**Folding inspection quadcopter with thermal camera**

**Who needs it and why**
- Crews who inspect power lines, roofs and solar fields, and search teams at night. They walk to the site, so the aircraft travels in a rucksack.

**What it carries**
- A zoom camera, a wide camera, a 640 × 512 thermal camera and a laser rangefinder, all bought units. Together they weigh 100 g; the largest body is 20.4 × 20.4 × 34 mm.
- The picture stays steady about three axes.
- The cameras aim from straight down to 30° up while the aircraft tilts by 25°, and pan 40° to each side.
- Up to 190 g of our existing accessories on the roof: two M2.5 thumb screws 65 mm apart on the centreline, and a USB-C plug.

**Size, mass and flight**
- Folded: at most 320 × 200 × 170 mm.
- At most 2.1 kg with battery, without accessories.
- 36 minutes of hover in still air, without accessories.

**Handling and safety**
- Opens and folds without tools. An arm that looks open must be held open; there must be nothing to forget.
- The battery changes without tools. One that isn't fully home must not be able to start the rotors.
- At most 160 Wh a battery, so that it may fly in the cabin with the airline's approval.
- Senses obstacles ahead, behind, on both sides, above and below.
- Lights tell front from rear at dusk.

**Environment**
- IP43, -20 to +55 °C.

**Business**
- 3,000 a year for three years.
- Factory cost at most €2,000 with one battery, tooling included.
- Processes and suppliers are open.

# The design

## What 36 minutes asks for

I budget 1.86 kg: battery 580 g, body 480 g, gimbal with head 300 g, motors and propellers 280 g, arms 220 g. With accessories it takes off at 2.05 kg, or 20.1 N. Four rotors of 11 N give 44 N, 2.2 times that.

Hovering at 1.86 kg on four 276 mm discs takes 102 W in ideal air flow. At an assumed 62 % through propeller, motor and bridge that is 164 W; electronics add about 21 W, of which the processor takes 7 W and the head 6.6 W. Four 8 Ah pouch cells hold 14.76 V × 8 Ah = 118 Wh: 118 / 185 = 0.64 h, or 38 minutes.

| Choice | Taken | Weighed | Why it loses |
|---|---|---|---|
| Propeller | 276 mm | 230 mm | 218 W, 32 minutes |
| Battery | Four cells | Three; six | 31 minutes; 177 Wh |
| Folding | Front and rear arms on two levels | One level | One arm must lie outside the other: at least 11.6 mm more a side, 199 mm of the 200 |
| Camera | Under an overhanging nose | Under the belly | The gimbal is 75 mm deep: about 210 mm high when folded |
| Arm hold | Sprung cams | Lock worked by hand | An unlocked arm looks open |
| Arms | Moulded channels with bonded covers | Carbon tubes with milled ends | Eight milled fittings an aircraft work against the cost aim |

## Two storeys of arms

The rear hinges stand at 44.5 mm and the front ones at 100.2 mm. The rear arms fold forward first, by 117°; the front ones then fold rearward over them, by 118°. The front axes lean 8°, so the front motors end about 38 mm higher than in flight. Folded, the aircraft measures about 278 × 176 × 144 mm, over lenses and blades.

In flight, front and rear discs on one side pass 32 mm apart in plan: 308 mm between shafts, less 276. The front legs are the longer ones, so the head, without roll, tilts about 16 mm above the ground.

## An arm that can't look open by mistake

The canted front rotor tries to fold its arm. Its thrust leans 17° from the hinge axis, so 3.3 N of the 11 N acts at 177 mm: 0.58 N m. Motor reaction at the 0.2 N m peak adds 0.19 N m, and 1 N of drag at 180 mm adds 0.18: 0.95 N m.

Each hinge has two hardened face cams under sixteen disc springs. The flanks slope at 45° at a radius of 3.35 mm, so 245 N gives 0.82 N m without friction. I estimate 1.2 N m with friction in the flanks, keys and springs. At rest the cam still stands on its flank, so it presses the arm onto its stop. It should pull home from about 19°; an arm further ajar shows.

| Axis | Needs | Has |
|---|---|---|
| Rotor, hover | 36 W at 4,600 rpm: 0.075 N m | 0.1 N m rated |
| Rotor, 11 N | 0.18 N m | 0.2 N m peak |
| Gimbal yaw, 100°/s in 0.1 s | About 5 mN m | 20 mN m rated |
| Front hinge | 0.95 N m | About 1.2 N m |
| Rear hinge | 0.53 N m | The same cams |

Two 684 bearings carry each rotor shaft. A press fit alone could slip and let the 11 N of thrust pull the bell off, so an M2 screw and a washer in the shaft's upper end also hold the bell down on the shaft's collar. Each blade turns on a shoulder screw seated in the bell's aluminium bar. At 7,500 rpm the blade pulls about 175 N, only 2 mm above that seat, so the plastic hub needn't carry it.

## Steady pictures through thin leads

Three direct-drive motors turn yaw, roll and pitch without gear play. Four silicone dampers carry the unit. The pitch joint moves from 135° down to 60° up, and yaw 45° each way; pins stop both just beyond, so the leads can't wind up.

The leads down to the head pass 4.4 mm hollow shafts. Fed at 5 V, the head would draw about 1.2 A; at battery voltage it draws 0.45 A. The 5 V converter therefore sits in the head. Soft pads take the heat to aluminium shells.

Each arm's wires run down its channel and round the outside of a smooth hinge cover. Folding slides about 23 mm of them into a loop in the body. There are no hoses.

## A battery that is either home or dead

Two latches hold the pack while two 11 N springs push it back onto them. Latched, the power blades enter 5 mm and the data blades 2.4 mm. Without the latches the springs can push it 4.9 mm back, which parts the data contacts, and the motors can't arm.

## Heat and rain in one body

The processor gives off 7 W. A blower draws air in at the shoulders, through a finned sink and out at the tail. A sheet spreader takes the motor bridges' heat to the cast frame. Meshes, foam seals, a rolling boot round the yaw motor and varnished boards keep water out; drains release what enters.

Six pairs of cameras watch the six directions. Lamps under the motors are red in front and green behind.

## Making 3,000 sets a year

| Pieces | Material | Process, and what it asks |
|---|---|---|
| Main shell, arms, legs, channel covers, hubs, blades | PA6-GF30 | Injection moulding: even walls, draft; slides in the main shell |
| Top and belly covers, bezel, ducts; battery case, bay liner | PC-ABS; flame-retardant PC-ABS | Injection moulding |
| Frame, yaw arm, yoke, head shells | Aluminium A380 | Die casting: draft, then holes drilled in jigs |
| Hinge bases, cams, sleeves | Stainless 420 | Metal injection moulding, hardened; journals of base and sleeve ground |
| Hinge pins, motor shafts | Stainless 420 | Cold heading, tapped, hardened, ground |
| Motor bases, bells, spacers, pitch trunnion; pitch pin | Aluminium 6061; 7075 | Turning; bores and seats in one chucking |
| Camera bars, gimbal plate, spreader, lens plate | Aluminium 5052 | Laser cutting, and bending for the spreader: no tool to pay off |
| Heat sink | Aluminium 6063 | Extrusion: constant section |
| Boot; dampers; seals | EPDM; silicone; foam | Pressed; pressed; laser-cut |

Cells, motor windings and magnets, gimbal motors, bearings, sensors, disc springs, connectors and screws are bought.

## Closing it up, and opening it again

Motors, lamps, legs and covers go onto the arms first. Each rear arm slides between its knuckles, each front arm onto its lower one; the hinge cartridges enter from below. The arm wires are soldered to the power board over the shell's rim, then the battery bay goes down with the board. The frame follows with yaw motor, boards and blower, and closes the front hinges from above; then comes the rest of the gimbal. The top cover is held 50 mm up while its leads are plugged in. Hinge caps and propellers come last. Blades come off with two screws a rotor; a hinge cartridge comes out from below.

## Against the brief

| Target | Verdict |
|---|---|
| Four sensors, steadied about three axes | Met in layout; steadiness to be tested |
| Aim and pan | Travel met: 25° of tilt needs 115° down and 55° up, the joint has 135° and 60°; pan 45°. Clear view missed for the wide camera: at 55° up the nose stands about 18° off its axis and shows in its picture. The head must stand further ahead of its yaw motor, whose boot already fills the nose to its front; how far, panned too, must be worked out together with balance and folded length. Panned 40° and aimed 30° up, the head's line of sight also crosses a front propeller, about 129 mm from its shaft and so inside its 138 mm radius: the yaw motor's or the front rotors' place must change too |
| 190 g accessories, screws, USB-C | Met: thrust is 2.2 times the weight; M2.5 inserts 65.1 mm apart on the centreline, USB-C socket beside the rear one, under the same flap |
| Folded size | Met: about 278 × 176 × 144 mm, of 320 × 200 × 170 |
| 2.1 kg | Met by budget: 1.86 kg |
| 36 minutes | To be tested: 38 worked out, down to an empty battery, and the rotors' lean takes about 1 off; if the flight falls short, larger cells are needed |
| Arms held, no tools | Missed in front: without friction the cams give 0.82 of the 0.95 N m; a catch must be worked out, then tested |
| Battery change, not-home lockout | No tools needed; lockout to be tested against plug friction |
| 160 Wh | Met: 118 Wh |
| Obstacles on six sides | Fitted; range to be tested |
| Lights | Fitted: red front, green rear, white beacon; how far off they can be told apart at dusk is to be tested |
| IP43, -20 to +55 °C | To be tested |
| 3,000 a year | Processes chosen for it; tool life over the 9,000 sets of three years, and suppliers' output, must still be confirmed |
| €2,000 | Not costed: bought units, work and tooling must be priced before release; moulded arms, cast and headed metal parts and untooled sheet serve it |

Weak spots; I accept those with no remedy beside them:
- The hinge depends on its grease, so torque must be measured cold and hot. A front arm that folds in flight drops the aircraft, so each needs a sprung catch that snaps in by itself at the stop and is pressed to fold; it takes room in the knuckle, and that room, its strength and its button must be worked out. The model below has neither this catch nor the head's place further ahead and clear of the propellers, and mustn't be released without them.
- With full accessories, hover falls to about 34 minutes.
- The arm wires bend at every folding. One broken phase wire stops a rotor, so before release a folding test must set when each arm is replaced with its wires, which lie under a bonded cover.
- On the ground, without the rotors' wind, the head runs one camera at a time.
- There is no wired stop button; the remote disarms the motors, and the battery's button cuts its output after 2 s.

design.py (build123d, millimetres) builds the pieces and their assembly, and ends with product, the parts list, where each made piece names the folder of its shop programs. Part 1 of 5:

FILE: design.py
"""Folding inspection quadcopter with a three-axis, four-sensor gimbal. Nose toward -x, left side toward -y."""
import math
from functools import cache

from build123d import *


def sin(angle):
    return math.sin(math.radians(angle))


def cos(angle):
    return math.cos(math.radians(angle))


def tan(angle):
    return math.tan(math.radians(angle))


def polar(radius, angle):
    return radius * cos(angle), radius * sin(angle)


def pairs(*spots):
    """Each spot on the left and on the right."""
    return [(x, side * y, *rest) for x, y, *rest in spots for side in SIDES]


def both(half):
    """A whole outline from the corners of its right half, nose first."""
    return [(x, -y, *rest) for x, y, *rest in half] + list(half)[::-1]


def oblong(x0, x1, y0, y1, radius=0):
    (x0, x1), (y0, y1) = sorted((x0, x1)), sorted((y0, y1))
    return [(x0, y0, radius), (x1, y0, radius), (x1, y1, radius), (x0, y1, radius)]


LEFT, RIGHT = -1, 1
SIDES = (LEFT, RIGHT)
CORNERS = [(True, LEFT), (True, RIGHT), (False, LEFT), (False, RIGHT)]  # front or rear, side
WALL = 1.5
SHUT_OFF = 3.2  # the lean of a window's edges, along which the halves of a mould shut on each other
ROOT_R, THIN_ROOT_R, TIGHT_ROOT_R = 0.8, 0.6, 0.4  # inside corners of the mouldings: of full walls, of thin ones, and where another piece lies close
PILOT_D, CLEAR_D, HEAD_D = 1.6, 2.3, 4.4  # holes for 2 mm screws

# Body: three shells, parted at two heights, and a bezel on the nose
SEAM_Z, BELLY_Z, NOSE_X = 98, 23.6, -128
RIM_LAND = 0.7  # the shell's rim ends square, not in a knife edge
TONGUE, SEAM_PLAY, SEAM_CORD = (0.7, 1.1), 0.08, (0.8, 0.55)  # the cover laps over a tongue on the shell and squeezes a foam cord on it: free, fitted
NOSE_LEAN, BEZEL_GAP = 0.01, 0.05  # shell and cover have this draft at the nose; the bezel's rim is upright, so that the cover can come down behind it
BEZEL_LAP, BEZEL_SEAL = 1, (1.5, 1.5, 1.05)  # behind the bezel's edge lies a foam seal: width, free, fitted
NOSE_FLANGE_T, NOSE_OPENING = 1, [(20, 95.5), (38.4, 96.3), (38.6, SEAM_Z), (38.2, 104.9, 2), (33.8, 109.3, 2), (11, 110.3, 6)]  # the seal's seat on shell and cover
PLAN = [(-140, 39.8), (-95, 47, 12), (-61, 47, 6), (-47, 36, 7), (74, 36.4, 5), (85.5, 30, 3)]  # half outline at the seam
FLANKS = [  # height, half outline of the main shell
    (BELLY_Z, [(-140, 32), (-95, 33.9, 12), (-61, 33.9, 6), (-47, 33.3, 7), (70.5, 33.4, 5), (80, 25, 3)]),
    (78, [(-140, 34), (-95, 36.2, 12), (-61, 36.2, 6), (-47, 35.2, 7), (71.5, 35.4, 5), (82, 27, 3)]),
    (91.5, [(-140, 38.8), (-95, 46, 12), (-61, 46, 6), (-47, 35.7, 7), (72, 36, 5), (82.4, 28, 3)]),
    (SEAM_Z - RIM_LAND, PLAN), (SEAM_Z, PLAN)]
ROOF = [  # x, half width, height of the crease, half width and height of the top's edge, crown
    (-134, 40.7, 104.5, 34, 110, 111.4), (-118, 43.4, 108.5, 37, 114.6, 116.5), (-105, 45.4, 110.5, 39, 116.8, 119),
    (-90, 47, 112.5, 40, 118.3, 121), (-68, 47.5, 114, 39, 119.8, 122.9), (-57, 44, 113, 33, 121, 123.5),
    (-45, 37, 111.5, 28.5, 121.8, 123.8), (-25, 36.1, 110.5, 28, 122, 124), (0, 36.2, 110.5, 28, 121.8, 124),
    (35, 36.3, 111.5, 28, 120.8, 123), (55, 36.4, 111.5, 27.5, 120, 122.3), (67, 36.4, 110.5, 27, 118.9, 121.2),
    (77, 36, 108.5, 27, 115.3, 117.2), (89, 33, 104, 25, 109.4, 110.8)]
THROAT = [  # y, side outline of the room for the gimbal
    (22, [(-150, 93), (-108, 93, 10), (-66.5, 77.8, 11), (-56, 14), (-150, 14)]),
    (34.5, [(-150, 93.6), (-102, 93.6, 10), (-53, 82, 12), (-42.5, 14), (-150, 14)]),
    (54, [(-150, 95), (-96, 95, 10), (-42, 87, 12), (-26, 14), (-150, 14)])]
FLANK_Y, FLANK_LEAN = 29.4, 0.7  # floor of the scoop at the belly seam, and its lean
LEDGE_Y, LEDGE_X, LEDGE_H = 30.3, (-26, 72), 1.4  # the scoop runs out in a ledge over the belly cover
THROAT_STUDS, THROAT_STUD = pairs((-81, 16)), (3, 80.2)  # diameter, lower end
SCOOP_RIM = [(-33, 12), (-17, 93.5, 16), (40, 97.4, 14), (59, 96, 4), (100, 96), (100, 12)]
SCOOP_FLOOR = [(-23, 12), (-11, 86.5, 14), (40, 91, 14), (59, 92, 4), (100, 92), (100, 12)]
BELLY_PLAN = [(-57.4, 21.8, 2), (-45.2, 33.3, 3), (-28.5, 33.3, 2), (-23, LEDGE_Y, 2), (74, LEDGE_Y, 2), (80, 25, 2)]
BELLY_ROWS = [(16.3, 5.5), (17.8, 2.4), (20.6, 0.4), (BELLY_Z, 0)]  # height, inset
BELLY_PADS, BELLY_PAD_Y, BELLY_PAD_Z = [(-23.5, -9.5), (0.5, 13), (24.5, 36)], (11, 21), 14.7
BEZEL_ROWS = [(-126, 42, 93, 113.9), (-130.5, 40.5, 93.2, 112.2), (-133, 35, 93.8, 109.6)]  # x, half width, bottom, top
FASCIA_X, FASCIA = -136, oblong(-26.5, 26.5, 94.3, 109, 4)
RIDGE, RIDGE_Z = oblong(-96, -40, -10, 10, 6), 124
FLAP_X, PORT_Z, FLAP, NAIL_RECESS = -17, 124.1, (14.5, 16, 1.6), (-26.6, -23.2, 4, 0.9)  # the recess: from, to, half width, depth
PORT_X, PORT, PORT_SEAT_Z = -18.7, (6.6, 13), 121.5
PORT_SCREWS, PORT_BOSS_Z = pairs((PORT_X + 0.6, 11.6)), 117.6  # the sockets' carrier is screwed under the cover
PORT_LIP, FLAP_BARB = 1.1, 0.3  # a barb at each end of the flap snaps under the port's lip
TETHER, TETHER_D, TETHER_L = (-11.9, 5.6), 1.6, 9.5  # the flap lifts on this stem and swings aside
RECESS_X, RECESS = -77.2, (4, 10, 1.2)  # the recess in the ridge that locates an accessory
INSERT, ACCESSORY_SCREWS = (2.5, 3.5, 4), [(-12.1, PORT_Z), (RECESS_X, RIDGE_Z - RECESS[2])]  # its two M2.5 thumb screws, under the flap and in that recess
BEACON_X, BEACON_Z, BEACON_SEAT_Z, BEACON_D = 51.5, 123.8, 120.2, 10
FRONT_VENT = [(-101, 27, 1), (-70, 27, 1), (-80.5, 38, 1), (-95, 38, 1)]
FRONT_VENT_PLANE = Plane((-86, 32, 119.3), (1, 0, 0.1), (-0.1, 0.16, 1))
REAR_VENT = oblong(69, 82.3, -21, 21, 1)
REAR_GRILLE = [(69, 0), (67.8, -21, 1), (85.1, -21, 1), (85.1, 21, 1), (67.8, 21, 1)]  # it reaches past the opening, to the tail's edge
REAR_VENT_PLANE = Plane((76, 0, 116.4), (1, 0, -0.46), (0.46, 0, 1))
GRILLE_T, GRILLE_PITCH, GRILLE_SLOT = 1.2, 2.6, 1.3
GATE_NOTCH, GRILLE_GATES = (3, 0.45), [(-75.2, -27), (-75.2, 27), (79, -21)]  # a notch in the wall of each grille's seat takes the stub of its gate
MESH_T = 0.2  # keeps rain and grit out behind each grille
CHEEK_REST, BARO_PORT, BARO_D = (-36.5, 40.5), (-41, 93), 1.5
VENT_PLUG_Y, VENT_PLUG, BELLY_DRAINS = 34.3, (BARO_D + 0.1, 1.2), [(-50, 0), (66, 0)]

# Stereo cameras: the seat of each module, looking along the plane's normal
EYE_D, EYE_DEPTH, VISION_BODY = 6.7, 2.4, (8.5, 4)
TOP_EYE_RIM = (13.4, 0.9)  # diameter, height over the roof
SIDE_EYE_X, SIDE_EYE_Y, SIDE_EYE_Z = (-13.5, 46.5), 31, 110
SIDE_EYES = [Plane((x, side * SIDE_EYE_Y, SIDE_EYE_Z), (1, 0, 0), (0, side, tan(0.7))) for side in SIDES for x in SIDE_EYE_X]
TOP_EYES = [Plane((32.5, side * 26.5, 115.4)) for side in SIDES]
REAR_EYES = [Plane((80.6, side * 24.5, 104.3), (0, 1, 0), (1, 0, tan(0.7))) for side in SIDES]
FRONT_EYES = [Plane((-129, side * 32, 102.8), (0, 1, 0), (-1, 0, 0)) for side in SIDES]
DOWN_EYES = [Plane((x, 0, z), (1, 0, 0), (0, 0, -1)) for x, z in ((-38, 19.3), (52, 16.2))]
RANGER_AT = (-17, 4)

# Screws of the body
COVER_SCREWS, NOSE_SCREWS, COVER_SEAT_Z = pairs((2.5, 32.4), (69, 32.4)), pairs((-109, 38)), 96.4
DRIVER_D = 3.2  # the driver reaches the rear pair through the knuckles, before their caps go on
BEZEL_SCREWS, BEZEL_EAR_Z = pairs((-122.5, 24.5)), 100.4
LINER_SCREWS, CHIN_SCREWS, BELLY_SEAT_Z = pairs((-4.5, 25.2), (34, 25.2)), pairs((-51, 16)), 21.6
FLOOR_Z, RAIL_Y = BELLY_Z + WALL, 12

# Frame
DECK_T, DECK_Z, BRIDGE_Z, NOSE_DECK_Z = 1.6, SEAM_Z, 110, 107
FRAME_POSTS = pairs((-72, 19, BRIDGE_Z), (-103, 28, NOSE_DECK_Z))

# Folding hinges: centre, and the lean of the front axes
FRONT_HINGE, FRONT_LEAN, REAR_HINGE = (-64, 41.5, 100.2), 8, (56, 37, 44.5)
NOTCH_END, NOTCH_LIP = [(-38.5, SEAM_Z), (-43, 111.5)], (-48, 34.6)  # the cover's notch for a front arm ends on this line; ahead of it a lip laps the splash guard: its end, its back
HUB_R, HUB_LOW, HUB_TOP, HINGE_COVER_R, HINGE_ROOM_R = 9.5, -7.4, 6.3, 10.5, 13
# Each arm's wires lie side by side in a black woven sleeve, on the outside of the hinge cover. As the arm folds, the cover turns away under them, and 23 mm of them slide into a loop in the body.
BAND, BAND_R, BAND_Z, WIRE_PITCH = (2, 7.4), 11.5, -0.8, 1.45  # the sleeve's thickness and height, and where its middle lies
KNUCKLE_LOW, KNUCKLE_HIGH, KNUCKLE_T, STOP_V = -7.5, 7.35, 4.2, 6.45
BARREL_D, PIN_D, PIN_END_D, PIN_SOCKET, LEAD_IN = 9.5, 4, 3, 2.6, 0.3
SLEEVE_BORES, GRINDING_STOCK = (BARREL_D + 0.05, PIN_D + 0.04), 0.03  # the arm's two journals are ground after hardening
HINGE_SCREWS, HINGE_PEGS, HINGE_PEG = [(-7.9, 2.3), (7.9, -2.3)], [(-7.9, -2.3), (7.9, 2.3)], (2.5, 3.8)  # the pegs take the cams' torque
FRONT_KNUCKLE = [(-27, -11), (-13, -11), (-10, -6.5), (12.5, -6.5), (12.5, 2, 4), (5, 10.5, 5), (-15, 11, 3), (-27, 4.5)]  # about the hinge, outboard up
ARM_STOP_TOP = [(-72, 45.8), (-72, 52.4, 1), (-80, 52.4, 1), (-92, 45.8)]
ARM_STOP = [(90.3, [(-72, 44.5), (-72, 52, 1), (-78, 52, 1), (-78.6, 44.5)]), (SEAM_Z - RIM_LAND, ARM_STOP_TOP), (SEAM_Z, ARM_STOP_TOP)]  # stops an open front arm
REAR_KNUCKLE = [(-21.5, -8), (19.4, -8), (19, 4, 4), (8, 10, 6), (-8, 10, 6), (-19, 3, 5)]
REAR_KNUCKLE_ROWS = [(KNUCKLE_LOW - KNUCKLE_T, 0), (9.5, 0), (10.7, 0.35), (11.6, 1.2), (12.1, 2.8)]  # height, inset
WINDOW_X, BUTTRESS_X, BUTTRESS_Y = (40.4, 66.5), (40.6, 69.5), 24.2  # a frame inside the flank carries each rear knuckle, and the bay liner shuts it
FLANK_RIBS, FLANK_RIB_T, FLANK_RIB_FOOT, FLANK_RIB_TOP = (44, 48.3, 52.6), 1.6, REAR_HINGE[2] + 10, 86
GROMMET, GROMMET_NOTCH, GUARD_R, GUARD_BACK, GUARD_T, GUARD_SLIT_X = (4.1, 17, 3), (BAND[0] + 0.1, BAND[1] + 0.4), 13.6, 7.1, 1, 9

# Battery bay
BAY_X, BAY_Y, BAY_TOP = -30.9, 22.1, 91
# Two springs press the pack back onto its hooks, or push it off its data blades if these haven't caught. It can go in further by more than the mouldings scatter.
PACK_OVERTRAVEL, EJECTORS, EJECTOR_X, NICHE_WALL = 0.8, [(-8, 34), (8, 34)], -34.3, 1.2
EJECTOR, EJECTOR_L = dict(wire=0.7, outer=8, active_coils=2.5, free_length=10), 5.06  # 11 N each
LATCH_X, LATCH_Z, LATCH_H = 63, 77.7, 26
CATCH_X, CATCH_Y = LATCH_X - 3.6, 27.2

# Arms: the middle of the motor's seat and the motor's axis, on the right side
FRONT_SEAT, FRONT_CANT = (-154, 196.3, 85.8), (tan(5.5), tan(11), 1)
REAR_SEAT, REAR_CANT = (155.4, 174.7, 50.7), (0, tan(8.5), 1)
FRONT_FOOT, REAR_FOOT = (-150, 179, 0), (152.8, 167.5, 5.3)
FRONT_FOLD, REAR_FOLD = 118, 117
FRONT_STOW, REAR_STOW, FRONT_PACKED = 180, 190, 350  # the rotors' angles while the arms fold, and the front ones' along the body
SEAT_D, SEAT_TOP, SEAT_DECK, SEAT_DECK_T, SEAT_PARTING, SEAT_LOW = 33.6, -0.4, -2.3, 1.9, -12.6, -13.2
LID_T = 2.4
LENS_GATE_X, LENS_GATE_POCKET = 15.8, (1.3, 4)  # a pocket in the leg's lid takes the stub of the lamp lens's gate
FRONT_BEAM = [(28, 5.8, -7.8, 8.6), (60, 5.5, -8, 8.2), (None, 5.3, -5.8, 6.4)]  # along, half width, bottom, top; the last row is where the flare starts
REAR_BEAM = [(28, 5.8, -4.4, 10.4), (60, 5.5, -0.4, 13.8), (None, 5.3, 10.2, 22.2)]
FLARE, CHANNEL_START, CHANNEL_COVER_START, CHANNEL_COVER_T = 42, 7.5, 28, 1.7
FRONT_TAB, REAR_TAB = (121, 12.4), (90, 15.5)  # along the arm, reach
LAMP_W, LAMP_TOP, LAMP_BOARD_X = 12, -3.4, 11.6
LEG_SCREWS = [polar(12.4, angle) for angle in (120, 300)]
FRONT_LEG, REAR_LEG = ((20, 14), (9.6, 8.2)), ((16.5, 13), (11, 9))  # section at the top and at the foot
FOOT_T = 1.5
MOTOR_SCREW_R, MOTOR_CLOCK = 9.5, 30
MOTOR_SCREWS = [polar(MOTOR_SCREW_R, MOTOR_CLOCK + angle) for angle in (0, 120, 240)]
CLIP_X, WIRES_Y, CLIP = 68, 1.7, (5, 2.8, 9.2)  # the wires' clip on the channel cover
ROOT_WEB, WIRE_NOTCH, LEG_DRAIN_D = (27.5, -1.8, 1.3), (7.6, 12.6, 3.2), 1.5  # the web carries the root past the wires' notch
SUNK_HEAD = (3.8, 0.9)  # head of the countersunk screws in plastic

# Hinge cartridge, heights from the middle of the hub
# Full thrust, torque and drag try to fold a front arm with 0.95 N m. By estimate the greased cams hold it on its stop with 1.2 N m, let go at 1.4 N m, and pull it home from 19 degrees; without friction they hold only 0.82 N m, so a catch must still be added.
SLEEVE_D, SLEEVE_ROOF, KEY_LOW, KEY_POINT, KEY_W, KEY_R, FLUTE = 11.3, 5, -5, 0.4, 1.6, 4.2, (1.4, 0.7)
CAM_FACE, CAM_TOP, CAM_LIFT, CAM_GAP = -5.2, -3.4, 0.66, 0.2
CAM_R, CAM_SLOPE, CAM_ROUND = 3.35, 45, 0.93  # at this radius the flanks have that slope, and the lobes' noses and the crests' edges that rounding
CAM_LOW, KEY_ANGLES = CAM_FACE + CAM_GAP, (45, 135, 225, 315)
FLANGE, FLANGE_LOW, FLANGE_HOLE_D, BASE_THREAD_TOP = (21, 9.6, 3), KNUCKLE_LOW - KNUCKLE_T - 1.9, 2.2, -7.2
DISC, DISC_PAIRS, STACK_L = (8, 4.2, 0.4), 8, 7.35  # DIN 2093 A 8, nested in pairs; 8 long when free; 245 N as fitted, 455 N on the cams' crest
PIN_LOW, PIN_NECK, PIN_TOP, PIN_COLLAR, PIN_THREAD = FLANGE_LOW + 0.2, (-6.9, -6.2), KNUCKLE_HIGH + 2.4, (5.5, 0.9), (3.6, 4.4)
PIN_PITCH = 0.7
FRONT_CAP, REAR_CAP = oblong(-12.4, 12.4, -6, 6, 4), [(-19, -7.2, 1), (19, -7.2, 1), (18.6, 3, 5), (8, 9.7, 6), (-8, 9.7, 6), (-18.6, 3, 5)]
CAP_LOW, CAP_WALL, CAP_BOSS_D, COVER_SECTOR, COVER_SKIRT, COVER_WASHER_D = -16.6, 1.05, 6.4, (50, 156), -4.6, 14

# Rotor motor, heights from the lower edge of the bell
MOTOR_D, BELL_LOW, BELL_TOP, BELL_ROOM = 32.5, 11.8, 15.3, 12.6
BELL_BAR = (7.4, 17.2)  # width and top of the bar that drives the hub and seats the blade screws right under the blades
BASE_D, BASE_TOP, STATOR_BORE, STATOR_D, STATOR_Z, STATOR_H, TUBE_TOP = 23.5, 1.5, 11.4, 28, 3, 8, 12.3
BEARING_684, BEARING_Z, LIP_D = (4, 9, 4), (-1.8, 7.7), 7.8
MOTOR_BORE, WINDING = BEARING_684[1] + 0.02, 0.8  # the outer rings are set in retaining compound; overhang of the coils
SHAFT_D, SHAFT_PRESS_D, COLLAR_D, SHAFT_LOW, CLIP_Z, CLIP_T, CLIP_GROOVE = 4, 4.023, 5.5, -4, -2.9, 0.6, 3.2  # the bell's seat is ground to 4 s6, for its H7 bore
SPACER_D, SPACER_L = BEARING_684[1] - 0.04, BEARING_Z[1] - BEARING_Z[0] - BEARING_684[2]
RING_BORE, SPIGOT_LOW, BELL_BORE, BELL_GROOVES, BELL_GROOVE = 30.9, 10.8, 4, (12.9, 14.1), (0.5, 0.3)
SPIGOT_BORE = STATOR_D + 0.8  # it clears the teeth by more than the magnets do
BELL_VENTS, BELL_VENT_D = [polar(10.3, angle) for angle in (60, 120, 240, 300)], 6
BELL_WASHER, SHAFT_TOP, SHAFT_THREAD = (6, 0.8, 2.2), BELL_BAR[1] - 0.2, (4.6, 5.4)  # a screw and this washer clamp the bell on the shaft's collar, so the shaft ends just below the bar's top

# Propeller
# At 7500 rpm a blade pulls 175 N, 2 mm over its screw's seat: 350 N mm. With 1100 N of preload the seat would open at 890 N mm, and its edge bears 175 MPa.
PIVOT_X, PIVOT_D, NECK, EYE_T = 9.5, 4.5, 4.6, 3
PIVOT_THREAD, PIVOT_PILOT, PIVOT_HEAD_D = (3, 0.5, 4.1), 0.5, 7  # size, pitch, length; the shoulder stands in a bore of this depth
BLADE_Z, HUB_PLATE_Z, HUB_PLATE_T = 18.7, 20.5, 2.2
WAVE_WASHER = (8, HUB_PLATE_Z - BLADE_Z - EYE_T / 2, PIVOT_D + 0.2)  # as fitted; its 4 N hold a folded blade with 5 N mm against 2.3 N mm of weight
PROP_HUB = [(-15, -6.5, 5), (0, -10.5, 6), (15, -6.5, 5), (15, 6.5, 5), (0, 10.5, 6), (-15, 6.5, 5)]
HUB_PLATE = [(-15, -5.2, 4), (-8.5, -7.6, 4), (0, -4.8, 4), (8.5, -7.6, 4), (15, -5.2, 4)]  # half its waisted outline
BLADE = [  # from the pivot: leading edge, trailing edge, blade angle, thickness, thickness at the edges
    (7, NECK, -NECK, 0, EYE_T, EYE_T), (13, 5.8, -6, 10, 2.8, 1.8), (19, 7.2, -10.5, 19, 2.6, 1), (26, 8.2, -15, 22, 2.4, 0.7), (45, 9.2, -13.5, 19, 2.1, 0.7),
    (70, 8.8, -10.8, 14.5, 1.8, 0.7), (100, 6.6, -7.2, 11, 1.4, 0.7), (130, 3.4, -3.8, 8.5, 1.1, 0.7)]
BLADE_TIP, AEROFOIL = 128.5, [(0, 0), (0.1, 0.62), (0.3, 1), (0.6, 0.78), (0.85, 0.33), (1, 0)]  # shares of the chord and of the thickness
FRONT_PROP_ANGLE, REAR_PROP_ANGLE = 90, 92.5  # from the arm

# Gimbal
YAW_X, PITCH_X, GIMBAL_Z = -110, -122, 45.7
GIMBAL_CUP_D, GIMBAL_MOTOR_D, GIMBAL_MOTOR_L, HOLLOW_D = 25.5, 22, 10, 4.4
GIMBAL_SCREWS, SUNK_M2 = [polar(7.5, angle) for angle in (0, 120, 240)], 4.5
CUP_WALL, CAP_ROOM, CAP_D = 1.6, 4.2, 22.4
CAP_FLAT_X = CAP_D / 2 - GATE_NOTCH[1]  # a flat on each cap's rim takes the stub of its gate
GIMBAL_PLATE_Z, GIMBAL_PLATE_T, DAMPERS, DAMPER_NECK, DAMPER_HEAD = 97, 1.6, pairs((-119, 16.5), (-91, 16.5)), 4.4, (7.6, 1.5)
BOOT_D, BOOT_SKIRT_D, BOOT_T, BOOT_RIM_Z, BOOT_ROLL_Z = 33.4, 27.4, 0.8, 94.5, 93.3  # a rolling boot shuts the gap in which the gimbal sways
ROLL_X, ROLL_GAP_X, YOKE_X, YOKE_H, YOKE_T = -76.7, -81.5, -90.3, 15.5, 3.6
YAW_LINK, YAW_LINK_W = [(-99, 79), (-90.3, 76.6, 2), (-80.6, 66, 2), (-80.6, 56.5), (-72.4, 56.5), (-72.4, 69.3, 2), (-85, 81.6, 2), (-99, 86.2)], 13.6
YAW_CHANNEL = [(-96, 79.9), (-89.5, 78.1, 1), (-79.1, 66.6, 1), (-79.1, 60), (-73.9, 60), (-73.9, 68.7, 1), (-85.8, 80.3, 1), (-96, 83.6)]
YAW_COVER_T, CABLE_SLOT_W = 0.8, 6
GIMBAL_LANES = {"pitch": (-1.9, 0, -1.2), "roll": (-0.7, -1.1, -0.2), "video": (0.75, -0.1, 1), "gyro": (2.05, 1.2, 0)}  # each lead's place across the yaw arm's channel, and in the hollow shafts
YOKE_GROOVE, YOKE_RECESS_D, YOKE_HOLE_D = (1.9, 3), 7.2, 4.2  # the leads are bonded into the groove; their plugs, 3 x 1.6 at most, pass the holes end first
HEAD_Y, HEAD_EDGE_Y, HEAD_WALL = 24.5, 20.5, 1.3
HEAD = [(-21.5, -18, 2), (-17, -21.7, 2), (18, -21.7, 1), (21.5, -13, 1), (21.5, 15, 1), (18, 23, 1), (-9, 23, 5), (-21.5, 17.8, 2)]  # about the pitch axis
HEAD_CHEEK = [(-20, -16.5, 2), (-15.5, -19.9, 2), (15, -19.9, 1), (19.5, -11.5, 1), (19.5, 10.5, 1), (8, 20.3, 4), (-8.5, 20.5, 5), (-20, 15.8, 2)]
HEAD_BACK, HEAD_WINDOW, HEAD_SCREWS = (24.4, -12, 15.5, 13), (18.8, 15.3), [(2.5, 17.7), (11, -17.2)]
HEAD_DOWELS, DOWEL_DEPTH, DOWEL_SLIP_D, DIAMOND = [(13, 18.8), (-10, -18.8)], 3.8, 2.04, (1.5, 0.4)  # a round and a diamond pin keep both cheeks on one axis
DOWEL_POSITION = 0.045  # their holes are reamed through hardened bushes of one jig plate, which serves the left shell turned over
LENS_PLATE_X, LENS_PLATE = -18.1, (39.6, 32.6, 1.5)  # its back
SENSORS = {  # y, z, lens diameter, how far it stands out, body width, height, length
    "zoom": (-8.4, 0, 19.6, 5.4, 20.4, 20.4, 34), "thermal": (10.6, -7.5, 14, 3.2, 17, 17, 25), "wide": (10.6, 8.4, 11.5, 3.2, 14, 14, 17), "laser": (-8.4, -13.1, 3.6, 2.6, 15, 5.4, 23)}
# Soft pads take the sensors' heat to the shells' cheeks, and keep each within 7 K of them. The rangefinder and the sensor module give theirs to the zoom camera's body.
HEAD_PADS = {"zoom": (LEFT, 0, 0, 28, 18, 5.5), "thermal": (RIGHT, -4.5, -10, 20, 10, 5), "wide": (RIGHT, -8.5, 9.5, 13, 10, 6.5)}  # side, x, z, length, height, free thickness
LASER_PAD = (20, 13, 0.25)
HEAD_MODULE = (18, 18, 2.4)  # serialiser, gyro and the head's 5 V converter, on the zoom camera's back
YOKE_Y, YOKE_END_WALL, BEARING_686, TRUNNION_L, PITCH_FLANGE = HEAD_Y + GIMBAL_MOTOR_L, 2, (6, 13, 5), 9, (19.6, 1.4)
TRUNNION_BORE, TRUNNION_SEAT_D, TRUNNION_THREAD, PITCH_PIN_BORE, PITCH_PILOT_D = 10, BEARING_686[1] + 0.02, (3.35, 3.9), 4.2, 8
PITCH_FLOAT, PITCH_SLOT = 0.4, (4, 1.8)  # the idle bearing slides on its pin; the video lead's slot in the flange
GIMBAL_BOARD, GIMBAL_BOARD_X, GIMBAL_BOARD_SCREWS, STANDOFF_D, STANDOFF_L = (38, 24, 1), -104, [(-16, -9), (16, 9)], 3.5, 4
GIMBAL_BOARD_HOLE = (YAW_X - GIMBAL_BOARD_X, 0, 6)  # the leads come up through it
# The camera points from 90 down to 30 up; the pitch joint goes further, by the aircraft's own tilt.
YAW_RANGE, ROLL_RANGE, PITCH_RANGE, OVERTRAVEL = (-45, 45), (-45, 45), (-135, 60), 5  # pins stop yaw and pitch just beyond their ranges, so that the leads can't wind up
STOP_PIN, STOP_HOLE_D, YAW_STOP_R, YAW_LUG, PITCH_STOP, STOP_GROOVE = (2, 6), 1.98, 12.4, (4, 3.5), (8.7, 60), (2.5, 3.3)

# Battery
PACK_X, PACK_Y, PACK_Z, PACK_WALL = (-29.3, 81.8), 21.7, (26.3, 90.6), 1.1
PACK_MID = sum(PACK_Z) / 2
CELL, CELL_X, CELL_PITCH = (97, 9.3, 58), -20.2, 9.35
END_PLATE, END_PAD, END_PAD_GAP = (40, 60.6, 0.8), (36, 30, 1.6), 1.2  # at each end the cells press through a foam pad on an insulating plate, which stands on ribs of the case
END_PLATES_X, END_RIBS_Z = (CELL_X - END_PAD_GAP - END_PLATE[2], CELL_X + CELL[0] + END_PAD_GAP), (35, 46, 57.5, 76, 84)
END_RIB_Y = 2  # the button's lead runs between the ribs of the two halves
TAB, TAB_Z, TAB_SLOT = (10, 0.2), 22, (1, 11)  # the cells' flat tabs lie against the walls of plated slots in the board, and solder fills the slots
CELL_PAD, BATTERY_BOARD, BATTERY_BOARD_X = (80, 48, 1.92), (38, 59.6, 1.2), -24.6  # the pads are 2.4 thick when free and give down to 0.4: the cells may swell by 8 %
PACK_VOLTS, PEAK_AMPS, BLADES_OF_PLUG = 14.76, 47, (10, 2.5)
SOCKET, PLUG_DEPTH, BUTTON_AT, BUTTON_D, BUTTON_BACK = (26, 8), 2.6, 67, 9, 2.4
PLUG_GAP, BLADE_L, DATA_BLADE_L, PACK_STOPS = PACK_OVERTRAVEL + 0.2, 6, 3.4, (PACK_MID - 26, PACK_MID + 26)  # latched, the blades enter 5 and 2.4; the data blades mate last: a pack that isn't home can't arm the motors
HOUSING_Y, BUTTON, BUTTON_Y, LATCH_PLAY = 30, (66.3, 77, 8.7), 30.8, 0.12
LATCH_HALF_H, HOUSING_TONGUE_H = 9.7, 1.4  # two tongues on the case locate each housing
LATCH_PIVOT, LATCH_SWING = (77.9, 6.1), 4.7  # the latch rocks on its heel, level with its hook, so a pull doesn't open it
LATCH_SPRING, LATCH_SPRING_X = dict(wire=0.55, outer=6, active_coils=3, free_length=8.6), 70.5  # 6.5 N at the middle of the button
LATCH_SPRING_L, LINER_T = HOUSING_Y - PACK_Y - 2.5, 1.3

# Boards and cooling
POWER_BOARD, POWER_BOARD_X, POWER_BOARD_Z = (60, 60, 1.6), -36, 61.5
POWER_BOARD_SCREWS = [(y, z) for y in (-19, 19) for z in (-26, 26)]
MAIN_BOARD, MAIN_BOARD_X, MAIN_BOARD_Z = (72, 48, 1.2), -7, 102.6
MAIN_BOARD_SCREWS = pairs((-32, 20.5), (32.5, 20.5))
CHIP_X, CHIP, PAD_T, PAD_GAP = 7, (15, 15, 1.6), 2, 1.6  # each thermal pad is squeezed by a fifth
SINK_Z = MAIN_BOARD_Z + MAIN_BOARD[2] + CHIP[2] + PAD_GAP
FET_X, FET_PAD, FLANGE_PAD, SPACER = 22.9, (4.4, 14), (10, 6), (4, 1 + PAD_GAP, 2.2)
SPREADER, SPREADER_T, SPREADER_FLANGE = (14.5, 25, 20, -29), 1.5, 6.5  # inner and outer edge of its side strips, half height of its middle, lower end
SINK, SINK_FINS, FIN_PITCH, FIN_T, SINK_SCREWS = (28, 42, 2, 12.5), 9, 3.3, 1.1, pairs((CHIP_X, 17.6))
FAN_X, FAN, FAN_INLET_D, FAN_Z, FAN_SCREWS = 54, (30, 10), 20, 101.6, [(42, 12), (66, -12)]
USB_X, CARD_X, USB_MOUTH = 0.6, -2.1, PORT_Z - PORT_SEAT_Z - 0.3  # a plug's grip stays above the cover
TUNNEL, TUNNEL_Z, TUNNEL_WALL = [(CHIP_X - SINK[0] / 2, 15.4), (57, 15.4, 5), (67, 7, 4)], FAN_Z + FAN[1] + 0.1, 1.2
DUCT_CUP, DUCT_TRAY, DUCT_Z, DUCT_WALL = (69.3, 75.2, -20, 20), [(69.3, 21), (78.4, 21), (82.2, 16.8)], (100.4, 108.8), 1.2
GNSS_X, GNSS, IMU_X, IMU, IMU_SCREWS = -96, (25, 25, 7), -66, (18, 22, 8), [(-66, -7), (-66, 7)]
LAMP_BOARD, ANTENNA, STEREO_BARS, STEREO_BAR_T = (12, 8, 0.8), (4, 42, 0.6), (68, 57), 1
NOSE_BAR, BELLY_BAR, LONG_BAR_T = (67, 4.2), [(-42, 19.4), (-31, 19.4, 1), (-29, 18, 1), (56, 18), (56, 23.2), (-42, 23.2)], 1.6
FRAME_SIDE = [(-124, NOSE_DECK_Z), (-82.5, NOSE_DECK_Z, 1), (-79, BRIDGE_Z, 1), (-54.5, BRIDGE_Z, 1), (-48, DECK_Z, 2), (73, DECK_Z)]  # its underside
FRAME_PLAN = [(-123.5, 21, 4), (-111, 21, 2), (-107.5, 32.6, 3), (-99, 32.6, 3), (-95, 23, 3), (-77, 23, 3), (-68.6, 44.4, 3), (-62, 44.4, 3), (-57, 26, 3), (-4, 26, 3), (-0.5, 34.2, 1.5), (5.5, 34.2, 1.5),
              (9, 26, 3), (62.5, 26, 3), (66, 34.2, 1.5), (72, 34.2, 2.5)]
FRAME_WINDOWS = [oblong(-55.8, -42.5, -14, 14, 2), oblong(-33, -4, -14, 14, 4), oblong(2, 31, -12, 12, 4), oblong(47, 61, -19, 19, 4)]

# Where the leads end on the boards, in each board's own x and y
PHASE_PADS = {(front, side): [(-side * 27, (1 if front else -1) * y) for y in (10, 15, 20)] for front, side in CORNERS}
LAMP_PADS = {(front, side): (-side * 27.4, 3.2 if front else -3.2) for front, side in CORNERS}
POWER_LINK, LAMP_LEAD = (0, 26), (0, -2.2)
MAIN_PLUGS = {"link": (-32.4, -0.4), "gimbal": (-32.4, -12.6), "gnss": (-32.4, 12.6), "front eyes": (-25.5, -11.4), "imu": (-25.5, 0), "video": (-25.5, 11.4),
              "belly": (-16.5, -20.4), "usb": (-16.5, 20.4), "left eyes": (-6, -20.4), "right eyes": (-6, 20.4),
              "top eyes": (32.4, -12.4), "rear eyes": (32.4, 12.4), "fan": (32.2, 3.4), "beacon": (32.2, -3.4)}
RADIO_AT, RADIO, AERIAL_Y = (-13, 9), (12, 12, 2.4), 3  # a shielded module with both aerials' sockets on it
GIMBAL_PLUGS = {"link": (15.2, 0), "yaw": (-5, 9.2), "roll": (4, 9.2), "pitch": (-3, -9.2), "gyro": (6.8, -9.2)}  # all face outward
CELL_TABS = [(step * CELL_PITCH, (-1) ** k * TAB_Z) for k, step in enumerate((-1.5, -1, 0, 1, 1.5))]  # pack plus, three series joints, pack minus
BUTTON_PLUG = (0, -21.5)
COVER_LIFT, SERVICE_LOOP = 50, 36  # each lead from the top cover is folded back, the shortest by this much, so that the cover can be held that high while they are plugged in


# ---------------------------------------------------------------- drawing aids
CUT, KEEP = Mode.SUBTRACT, Mode.INTERSECT
SIDE = Plane.XZ  # sketches in x and z; the normal is -y
FRONT = Plane.YZ  # sketches in y and z; the normal is +x


def handed(corners, side):
    return [(x, side * y, *rest) for x, y, *rest in corners]


def legs_of(corners):
    """For each corner: its point, the ways to its neighbours, and how far its rounding reaches along them."""
    points = [Vector(c[0], c[1]) for c in corners]
    for k, point in enumerate(points):
        back, on = points[k - 1] - point, points[(k + 1) % len(points)] - point
        reach = corners[k][2] if len(corners[k]) > 2 else 0
        yield point, back.normalized(), on.normalized(), min(reach, 0.48 * back.length, 0.48 * on.length)


def inset(corners, distance):
    """The outline moved inward all round (outward if negative)."""
    turn = math.copysign(1, sum(a[0] * b[1] - b[0] * a[1] for a, b in zip(corners, [*corners[1:], corners[0]])))
    moved = []
    for point, back, on, reach in legs_of(corners):
        first, second = Vector(back.Y, -back.X) * turn, Vector(-on.Y, on.X) * turn
        shift = (first + second) * (distance / (1 + first.dot(second)))
        moved.append((point.X + shift.X, point.Y + shift.Y, reach and max(reach - shift.dot(on), 0.25)))
    return moved


def outline(corners, plane=Plane.XY):
    """A closed wire through corners (u, v, reach), each rounded by an arc that reaches so far along both sides."""
    edges, ends = [], []
    for point, back, on, reach in legs_of(corners):
        start, end = point + back * reach, point + on * reach
        ends.append((start, end))
        middle = (start + end) / 2
        share = (back - on).length / 2
        edges.append(reach and Edge.make_three_point_arc(start, middle + (point - middle) * (share / (1 + share)), end))
    lines = [Edge.make_line(a[1], b[0]) for a, b in zip(ends, [*ends[1:], ends[0]])]
    return plane * Wire([edge for two in zip(edges, lines) for edge in two if edge])


def face(corners, plane=Plane.XY):
    return Face(outline(corners, plane))


def stack(levels, plane=Plane.XY):
    """A ruled solid through (height, corners) levels."""
    return Solid.make_loft([outline(corners, plane.offset(height)) for height, corners in levels], ruled=True)


def slab(corners, start, end, draft=0, plane=Plane.XY):
    """A prism that has the outline at start and narrows toward end by the draft."""
    if not draft:
        return Solid.extrude(face(corners, plane.offset(start)), plane.z_dir * (end - start))
    return stack([(start, corners), (end, inset(corners, abs(end - start) * tan(draft)))], plane)


def block(x0, x1, y0, y1, z0, z1, plane=Plane.XY):
    return slab(oblong(x0, x1, y0, y1), z0, z1, plane=plane)


def peg(d, start, end, at=(0, 0), draft=0, plane=Plane.XY):
    """A round boss or hole of diameter d at start, narrowing toward end by the draft."""
    base = Plane(plane.from_local_coords((at[0], at[1], start)), plane.x_dir, plane.z_dir * math.copysign(1, end - start))
    length = abs(end - start)
    return Solid.make_cone(d / 2, d / 2 - length * tan(draft), length, base) if draft else Solid.make_cylinder(d / 2, length, base)


def turned(profile, plane=Plane.XY):
    """A solid of revolution from (radius, height) corners about the plane's normal."""
    return plane * Solid.revolve(face(profile, SIDE), 360, Axis.Z)


def drilled(d, depth, plane):
    """A blind hole along the plane's normal, ending in the drill's point."""
    return turned([(0, -0.1), (d / 2, -0.1), (d / 2, depth), (0, depth + d / 2 / tan(59))], plane)


def countersunk(plane, top_d, depth=4, d=CLEAR_D):
    """A screw's hole against the plane's normal, with a 90 degree seat that is top_d across at the plane."""
    return turned([(0, 1), (top_d / 2, 1), (top_d / 2, 0), (d / 2, (d - top_d) / 2), (d / 2, -depth), (0, -depth)], plane)


def spot(plane, x, y, z=0, flip=False):
    """A plane parallel to another, at a place in it."""
    return Plane(plane.from_local_coords((x, y, z)), plane.x_dir, -plane.z_dir if flip else plane.z_dir)


def layer(plane, low, high, size=160):
    """All that lies between two heights over a plane."""
    return block(-size, size, -size, size, low, high, plane)


def eased(rows, count):
    """Rows at even steps of their first number, on curves that never overshoot the given ones."""
    rates = [[(v - u) / (b[0] - a[0]) for u, v in zip(a, b)] for a, b in zip(rows, rows[1:])]
    slopes = [rates[0], *([2 * p * q / (p + q) if p * q > 0 else 0 for p, q in zip(a, b)] for a, b in zip(rates, rates[1:])), rates[-1]]
    out = []
    for i in range(count):
        x = rows[0][0] + (rows[-1][0] - rows[0][0]) * i / (count - 1)
        k = max(j for j in range(len(rows) - 1) if rows[j][0] <= x + 1e-9)
        h = rows[k + 1][0] - rows[k][0]
        t = (x - rows[k][0]) / h
        out.append([(1 + 2 * t) * (1 - t) ** 2 * a + t * (1 - t) ** 2 * h * p + t * t * (3 - 2 * t) * b + t * t * (t - 1) * h * q
                    for a, b, p, q in zip(rows[k], rows[k + 1], slopes[k], slopes[k + 1])])
    return out


def eased_end(solid, way, radius):
    """A pocket or core whose end face, the furthest along a way, has rounded edges."""
    return solid.fillet(radius, solid.faces().sort_by(Axis((0, 0, 0), way))[-1].edges())


def corners_in(part, *zones, inside=True):
    """The sharp inside edges of a part, or its outside ones, whose middles lie in a zone (x0, x1, y0, y1, z0, z1) on either side."""
    normals, found = {}, []
    for wall in part.faces():
        for edge in wall.edges():
            x, y, z = middle = edge @ 0.5
            if any(x0 < x < x1 and y0 < abs(y) < y1 and z0 < z < z1 for x0, x1, y0, y1, z0, z1 in zones):
                normal = wall.normal_at(middle)
                if edge in normals and normals[edge].cross(normal).dot(edge % 0.5) * (1 if inside else -1) > sin(35):
                    found.append(edge)
                normals[edge] = normal
    return found


def finished(builder):
    """The builder's one solid."""
    (solid,) = builder.part.solids()
    return solid


def flipped(shape):
    """The other hand of a piece."""
    return shape.mirror(Plane.XZ)

# ---------------------------------------------------------------- body
def hinge_plane(front, side):
    """The middle of a folding hinge; its normal is the axis."""
    x, y, z = FRONT_HINGE if front else REAR_HINGE
    lean = FRONT_LEAN if front else 0
    return Plane((x, side * y, z), (cos(lean), 0, sin(lean)), (-sin(lean), 0, cos(lean)))


def roof_section(x, wide, crease, top, edge, crown, wall):
    """One crowned section with blended shoulders, wider than the body below the crease."""
    half = [(wide + 4, 88), (wide + 4, crease - 6), (wide - 2.2, crease + 2.9), (top, edge), (top / 3, crown)]
    corners = [Vector(x, c[0], c[1]) for c in inset(half + [(-y, z) for y, z in half[::-1]], wall)]
    points = [corners[1]]
    for back, corner, on in zip(corners[1:], corners[2:8], corners[3:]):
        start, end = corner + (back - corner) * 0.35, corner + (on - corner) * 0.35
        points += [start, (start + end) / 4 + corner / 2, end]
    points.append(corners[8])
    curve = Edge.make_spline(points, parameters=list(range(len(points))))
    return Wire([curve, *Wire.make_polygon([corners[8], corners[9], corners[0], corners[1]], close=False).edges()])


@cache
def cover_skin(wall=0):
    """The top cover as one solid, or the room inside a wall."""
    roof = Solid.make_loft([roof_section(*row, wall) for row in eased(ROOF, 28)])
    return roof & slab(inset(both(PLAN), wall), SEAM_Z - bool(wall), 130, 1.2)


def flank_y(z):
    return FLANK_Y + (z - BELLY_Z) * tan(FLANK_LEAN)


def scoop(side, wall):
    """The hollow in one flank."""
    floor = Plane((0, flank_y(0) - wall, 0), (1, 0, 0), (0, -cos(FLANK_LEAN), sin(FLANK_LEAN)))
    hollow = Solid.make_loft([outline(inset(SCOOP_FLOOR, -0.55 * wall), floor), outline(inset(SCOOP_RIM, -0.55 * wall), SIDE.offset(-36.8 + wall))], ruled=True)
    return hollow if side == RIGHT else flipped(hollow)


@cache
def shell_skin(wall=0):
    """The main shell as one solid, or the room inside a wall."""
    lifts = (wall, 0.4 * wall, 0.4 * wall, 0.4 * wall, 0)
    levels = [(z + lift, inset(both(half), wall)) for (z, half), lift in zip(FLANKS, lifts)]
    if wall:
        levels[-1] = (SEAM_Z + 0.3, levels[-1][1])
    throat = [(y - 0.4 * wall, inset(corners, -wall)) for y, corners in THROAT]
    if wall == WALL:  # inside, the crease between the throat's floor and its sides is rounded off
        (y, floor), (y1, next_row), last = throat
        row = lambda along, rise: (y + along, [tuple(a + (b - a) * rise / (y1 - y) for a, b in zip(*corners)) for corners in zip(floor, next_row)])
        throat = [row(-0.9, 0), row(0, 0.2), row(0.8, 0.8), (y1, next_row), last]
    throat = [(-y, corners) for y, corners in throat[::-1]] + throat
    return stack(levels).cut(stack(throat, SIDE)).cut(*(scoop(side, wall) for side in SIDES))


def ahead_of_shells():
    """All that lies ahead of the bezel's seam."""
    return slab([(NOSE_X, SEAM_Z), (NOSE_X + 25 * NOSE_LEAN, SEAM_Z + 25), (-160, SEAM_Z + 25), (-160, SEAM_Z - 25), (NOSE_X + 25 * NOSE_LEAN, SEAM_Z - 25)], -60, 60, plane=SIDE)


def nose_opening():
    return slab(NOSE_OPENING + [(-y, *rest) for y, *rest in NOSE_OPENING[::-1]], NOSE_X - 40, NOSE_X + 5, plane=FRONT)


def nose_flange():
    return Pos(NOSE_FLANGE_T, 0, 0) * ahead_of_shells() - nose_opening()


def eye_socket(eye, rim_d=12):
    """The dished hole that a vision camera looks through."""
    return turned([(0, -0.5), (EYE_D / 2, -0.5), (EYE_D / 2, EYE_DEPTH), (EYE_D / 2 + 0.6, EYE_DEPTH), (rim_d / 2 - 0.8, EYE_DEPTH + 2.6), (rim_d / 2 + 0.6, EYE_DEPTH + 7), (0, EYE_DEPTH + 7)], eye)


def vent_prism(corners, plane, low, high):
    return slab(corners, 105, 128) & layer(plane, low, high)


def vents():
    """Outline and face of the three grilles."""
    p = FRONT_VENT_PLANE
    left = Plane((p.origin.X, -p.origin.Y, p.origin.Z), p.x_dir, (p.z_dir.X, -p.z_dir.Y, p.z_dir.Z))
    return [(handed(FRONT_VENT, LEFT), left), (FRONT_VENT, p), (REAR_VENT, REAR_VENT_PLANE)]


def grille_outline(vent, run_out=0):
    """The rear grille's seat runs out through the tail."""
    return [(x + run_out * (x > REAR_VENT[1][0]), *rest) for x, *rest in REAR_GRILLE] if vent is REAR_VENT else vent


def gate_notches(grown=0):
    """Outline and face of the notch beside each grille."""
    wide, deep = GATE_NOTCH
    return [(inset(oblong(x - wide / 2, x + wide / 2, y - deep, y + deep, 0.3), -grown), plane) for (x, y), (_, plane) in zip(GRILLE_GATES, vents())]


def arm_sweep(front, side, stop_v):
    """Plan of what an arm's root sweeps, about its hinge, from the face that stops it when open."""
    way = arm_heading(front)
    lead = way + (90 if front else -90)
    start = Vector(polar(stop_v, lead))
    far = start + Vector(polar(40, way))
    folded = 1 if front else -1
    return handed([(start.X, start.Y), (far.X, far.Y), (folded * 32, 34), (folded * 32, -5.4 if front else -3), (0, -6.8)], side)


def cover_notch(side):
    """The room for a front arm's root."""
    hinge = hinge_plane(True, side)
    upright = Plane(hinge.origin)
    low, high, stop_v = -4, 14, STOP_V + 1.9
    top = inset(arm_sweep(True, side, stop_v - (high - low) * (tan(SHUT_OFF) - tan(1))), (high - low) * tan(1))
    notch = stack([(low, arm_sweep(True, side, stop_v)), (high, top)], upright).fuse(peg(2 * HINGE_ROOM_R + 2.8, low, high, draft=SHUT_OFF, plane=upright))
    foot, head = (Vector(corner) for corner in NOTCH_END)
    ahead = [(-120, 80), (-120, 130), *[(point.X, point.Y) for point in (2 * head - foot, 2 * foot - head)]]
    return notch & layer(hinge, -9, KNUCKLE_HIGH + 0.4) & slab(ahead, -90, 90, plane=SIDE)


def notch_lip(side):
    """The cover's wall behind that notch, filled out so that it ends square."""
    x, y = NOTCH_LIP
    return slab(oblong(x, NOTCH_END[0][0], side * y, side * 38), SEAM_Z + TONGUE[1] + SEAM_CORD[1], 118, -0.6)


def seam_band(outer, inner, low, high):
    """A strip along the seam, between two insets from its outline."""
    return slab(inset(both(PLAN), outer), low, high) - slab(inset(both(PLAN), inner), low - 1, high + 1)


def seam_tongue():
    """The inner half of the shell's rim, raised; the splash guards take its place at the front hinges."""
    wide, high = TONGUE
    return seam_band(WALL - wide, WALL, SEAM_Z, SEAM_Z + high).cut(ahead_of_shells(), *(cover_notch(side) for side in SIDES))


def seam_rebate():
    wide, high = TONGUE
    return seam_band(WALL - wide - SEAM_PLAY, WALL + 0.15, SEAM_Z - 1, SEAM_Z + high + SEAM_CORD[1])


@cache
def seam_cords():
    """Left of the nose, round the tail, right of the nose."""
    wide, high = TONGUE
    with BuildPart() as cord:
        add(seam_band(WALL - wide, WALL, SEAM_Z + high, SEAM_Z + high + SEAM_CORD[0]))
        add([ahead_of_shells(), *(cover_notch(side) for side in SIDES)], mode=CUT)
    return cord.part.solids().sort_by(Axis.Y)


def port_outline(x, longer=0):
    return oblong(x - PORT[0] / 2, x + PORT[0] / 2, -PORT[1] / 2 - longer, PORT[1] / 2 + longer, 2)


def ridge_recess(grown=0):
    length, wide, deep = RECESS
    return slab(inset(oblong(RECESS_X - length / 2, RECESS_X + length / 2, -wide / 2, wide / 2, 1), -grown), RIDGE_Z - deep - grown, 126, -3)


def make_top_cover():
    with BuildPart() as room:
        add(cover_skin(WALL))
        add(slab(inset(RIDGE, 2.6), 116, RIDGE_Z - WALL, 8) & block(-100, RECESS_X - RECESS[0], -12, 12, 110, 125))
        for corners, plane in vents():
            add(vent_prism(inset(grille_outline(corners), -1.2), plane, -2 * GRILLE_T, 4), mode=CUT)
        add([vent_prism(corners, plane, -2 * GRILLE_T, 4) for corners, plane in gate_notches(1.1)], mode=CUT)
        for eye in SIDE_EYES + REAR_EYES:
            add(slab([(-4.9, -4.8), (4.9, -4.8), (5.3, 14), (-5.3, 14)], 0, 8, plane=Plane(eye.origin, Vector(0, 0, 1).cross(eye.z_dir), eye.z_dir)), mode=CUT)
        for eye in TOP_EYES:
            add(peg(11.5, 0, 9, draft=-18, plane=eye), mode=CUT)
        add([peg(15, BEACON_SEAT_Z, 126, (BEACON_X, 0), -3), nose_flange(), *(notch_lip(side) for side in SIDES)], mode=CUT)
        add(slab(oblong(NAIL_RECESS[0] - 1.2, TETHER[0] + 2.6, -10, 10, 2), PORT_SEAT_Z, 126), mode=CUT)
        add([peg(6.4, z - INSERT[2] - 2.2, 126, (x, 0), -1) for x, z in ACCESSORY_SCREWS], mode=CUT)
        add([peg(4.4, PORT_BOSS_Z, 126, at, -1) for at in PORT_SCREWS], mode=CUT)
        add(slab(oblong(TUNNEL[0][0] + 0.5, TUNNEL[0][0] + 1.5, -14, 14), SINK_Z + SINK[3] + 0.3, 126, -1), mode=CUT)  # keeps the air from passing over the fins
        for x, y in COVER_SCREWS + NOSE_SCREWS:
            add(peg(4.2, DECK_Z + DECK_T, 124, (x, y), -0.6), mode=CUT)
            add(slab(oblong(x - 0.6, x + 0.6, y, y + math.copysign(8, y)), DECK_Z + DECK_T + 0.5, 124, -0.6), mode=CUT)
        for x, y in COVER_SCREWS:
            add(slab(oblong(x - 1.4, x + 1.4, y, y + math.copysign(8, y)), DECK_Z + DECK_T + 0.2, 124, -0.6), mode=CUT)
    with BuildPart() as cover:
        add(cover_skin())
        add(slab(RIDGE, 119.6, RIDGE_Z, 25))
        add(slab(oblong(FLAP_X - FLAP[0] / 2, FLAP_X + FLAP[0] / 2, -FLAP[1] / 2, FLAP[1] / 2, 2), 123, PORT_Z))
        add(peg(17.5, 121.2, BEACON_Z, (BEACON_X, 0), 45))
        for eye in SIDE_EYES:
            add(peg(13.4, 1.2, 5.1, draft=6, plane=eye))
        add([peg(TOP_EYE_RIM[0], 9, -3, draft=-1, plane=eye) & Pos(0, 0, TOP_EYE_RIM[1]) * cover_skin() for eye in TOP_EYES])
        add(room.part, mode=CUT)
        add(ahead_of_shells(), mode=CUT)
        for corners, plane in vents():
            add(vent_prism(grille_outline(corners, 2), plane, -GRILLE_T, 6), mode=CUT)
            add(vent_prism(inset(corners, 1.1), plane, -4, 0), mode=CUT)
        add([vent_prism(corners, plane, -GRILLE_T, 6) for corners, plane in gate_notches()], mode=CUT)
        add([eye_socket(eye) for eye in SIDE_EYES + TOP_EYES], mode=CUT)
        add([eye_socket(eye, 10.4) for eye in REAR_EYES], mode=CUT)
        add(peg(BEACON_D - 3, 118, 126, (BEACON_X, 0)), mode=CUT)
        add([slab(port_outline(PORT_X), 118, 126), slab(port_outline(PORT_X, FLAP_BARB + 0.15), 118, PORT_Z - PORT_LIP)], mode=CUT)
        start, end, wide, deep = NAIL_RECESS
        add(slab([(start, PORT_Z + 0.1), (start + 1.6, PORT_Z - deep), (end - 0.1, PORT_Z - deep), (end, PORT_Z + 0.1)], -wide, wide, plane=SIDE), mode=CUT)
        add(peg(TETHER_D + 0.2, 118, 126, TETHER), mode=CUT)
        add([peg(INSERT[1], z + 1, z - INSERT[2] - 1, (x, 0)) for x, z in ACCESSORY_SCREWS], mode=CUT)
        add(ridge_recess(), mode=CUT)
        add([peg(PILOT_D, PORT_BOSS_Z - 1, PORT_BOSS_Z + 5, at) for at in PORT_SCREWS], mode=CUT)
        add(seam_rebate(), mode=CUT)
        add([cover_notch(side) for side in SIDES], mode=CUT)
        add([peg(PILOT_D, DECK_Z, DECK_Z + 9, at) for at in COVER_SCREWS + NOSE_SCREWS], mode=CUT)
    return finished(cover)


def cap_seat(side, wall=0):
    """The recess under a front knuckle that takes the hinge's flange and cap; it opens to the side."""
    corners = inset([(-12.9, -6.3, 2), (12.9, -6.3, 2), (13.6, 16), (-13.6, 16)], -wall)
    return slab(handed(corners, side), -30, KNUCKLE_LOW - KNUCKLE_T + wall, plane=hinge_plane(True, side))


def hinge_window(side):
    """The opening in the flank behind a rear hub."""
    z = REAR_HINGE[2]
    return slab(oblong(*WINDOW_X, z + KNUCKLE_LOW, z + KNUCKLE_HIGH), -side * (BUTTRESS_Y - 0.2), -side * 31.5, plane=SIDE)


def buttress(side):
    """Inside the flank: a frame round that opening, from the floor up."""
    return slab(oblong(*BUTTRESS_X, side * BUTTRESS_Y, side * 32), BELLY_Z, REAR_HINGE[2] + REAR_KNUCKLE_ROWS[-1][0], 0.55)


def flank_ribs(side):
    """They stand on that frame."""
    return [slab(oblong(x - FLANK_RIB_T / 2 - 0.3, x + FLANK_RIB_T / 2 + 0.3, side * (BUTTRESS_Y + 0.4), side * 32), FLANK_RIB_FOOT, FLANK_RIB_TOP, 0.55) for x in FLANK_RIBS]


def buttress_pocket(side, grown=0):
    """Cores that frame out from under the belly cover."""
    return slab(inset(oblong(BUTTRESS_X[0] + 2, BUTTRESS_X[1] - 2, side * (BUTTRESS_Y + 1.4), side * 27.4, 0.5), -grown), BELLY_Z - 1, REAR_HINGE[2] + KNUCKLE_LOW - KNUCKLE_T + grown, 0.55)


def rear_knuckle(side):
    """Its top edge is rounded, except along the flank."""
    (x0, y0), (x1, _), *_ = REAR_KNUCKLE
    levels = []
    for z, step in REAR_KNUCKLE_ROWS:
        levels.append((z, handed([(x0 + step, y0), (x1 - step, y0), *inset(REAR_KNUCKLE, step)[2:]], side)))
    return stack(levels, hinge_plane(False, side))


def knuckle_pocket(side):
    """Cores out a rear arm's stop from behind."""
    x, _, z = REAR_HINGE
    return slab(oblong(side * 30.8, side * 40.4, z + KNUCKLE_LOW - 2.3, z + KNUCKLE_HIGH + 2.3, 1.2), x + 21, x + 15.8, 1, FRONT)


def tail_opening():
    """The battery's way in, with a notch in each flank for its latches."""
    low, high = LATCH_Z - LATCH_H / 2 - 0.3, BAY_TOP + 0.2
    return [block(70, 90, -BAY_Y, BAY_Y, FLOOR_Z, high), slab(oblong(-40, 40, low, high), LATCH_X - PACK_OVERTRAVEL - 0.2, 90, -0.6, FRONT)]


def hinge_holes():
    """What is drilled through the knuckles after moulding: plane of the hinge, place, diameter."""
    holes = [((0, 0), BARREL_D + 0.1), *((at, PILOT_D) for at in HINGE_SCREWS), *((at, HINGE_PEG[0]) for at in HINGE_PEGS)]
    return [(hinge_plane(front, side), at, d) for front, side in CORNERS for at, d in holes]


def make_main_shell():
    with BuildPart() as shell:
        add(moulded_main_shell())
        add([peg(d, KNUCKLE_LOW - KNUCKLE_T - 1, KNUCKLE_LOW + 0.1, at, plane=hinge) for hinge, at, d in hinge_holes()], mode=CUT)
        add([drilled(PIN_END_D + 0.05, PIN_SOCKET, hinge_plane(False, side).offset(KNUCKLE_HIGH)) for side in SIDES], mode=CUT)
        add([peg(DRIVER_D, REAR_HINGE[2] - 13, REAR_HINGE[2] + 13, at) for at in COVER_SCREWS[2:]], mode=CUT)
    return finished(shell)
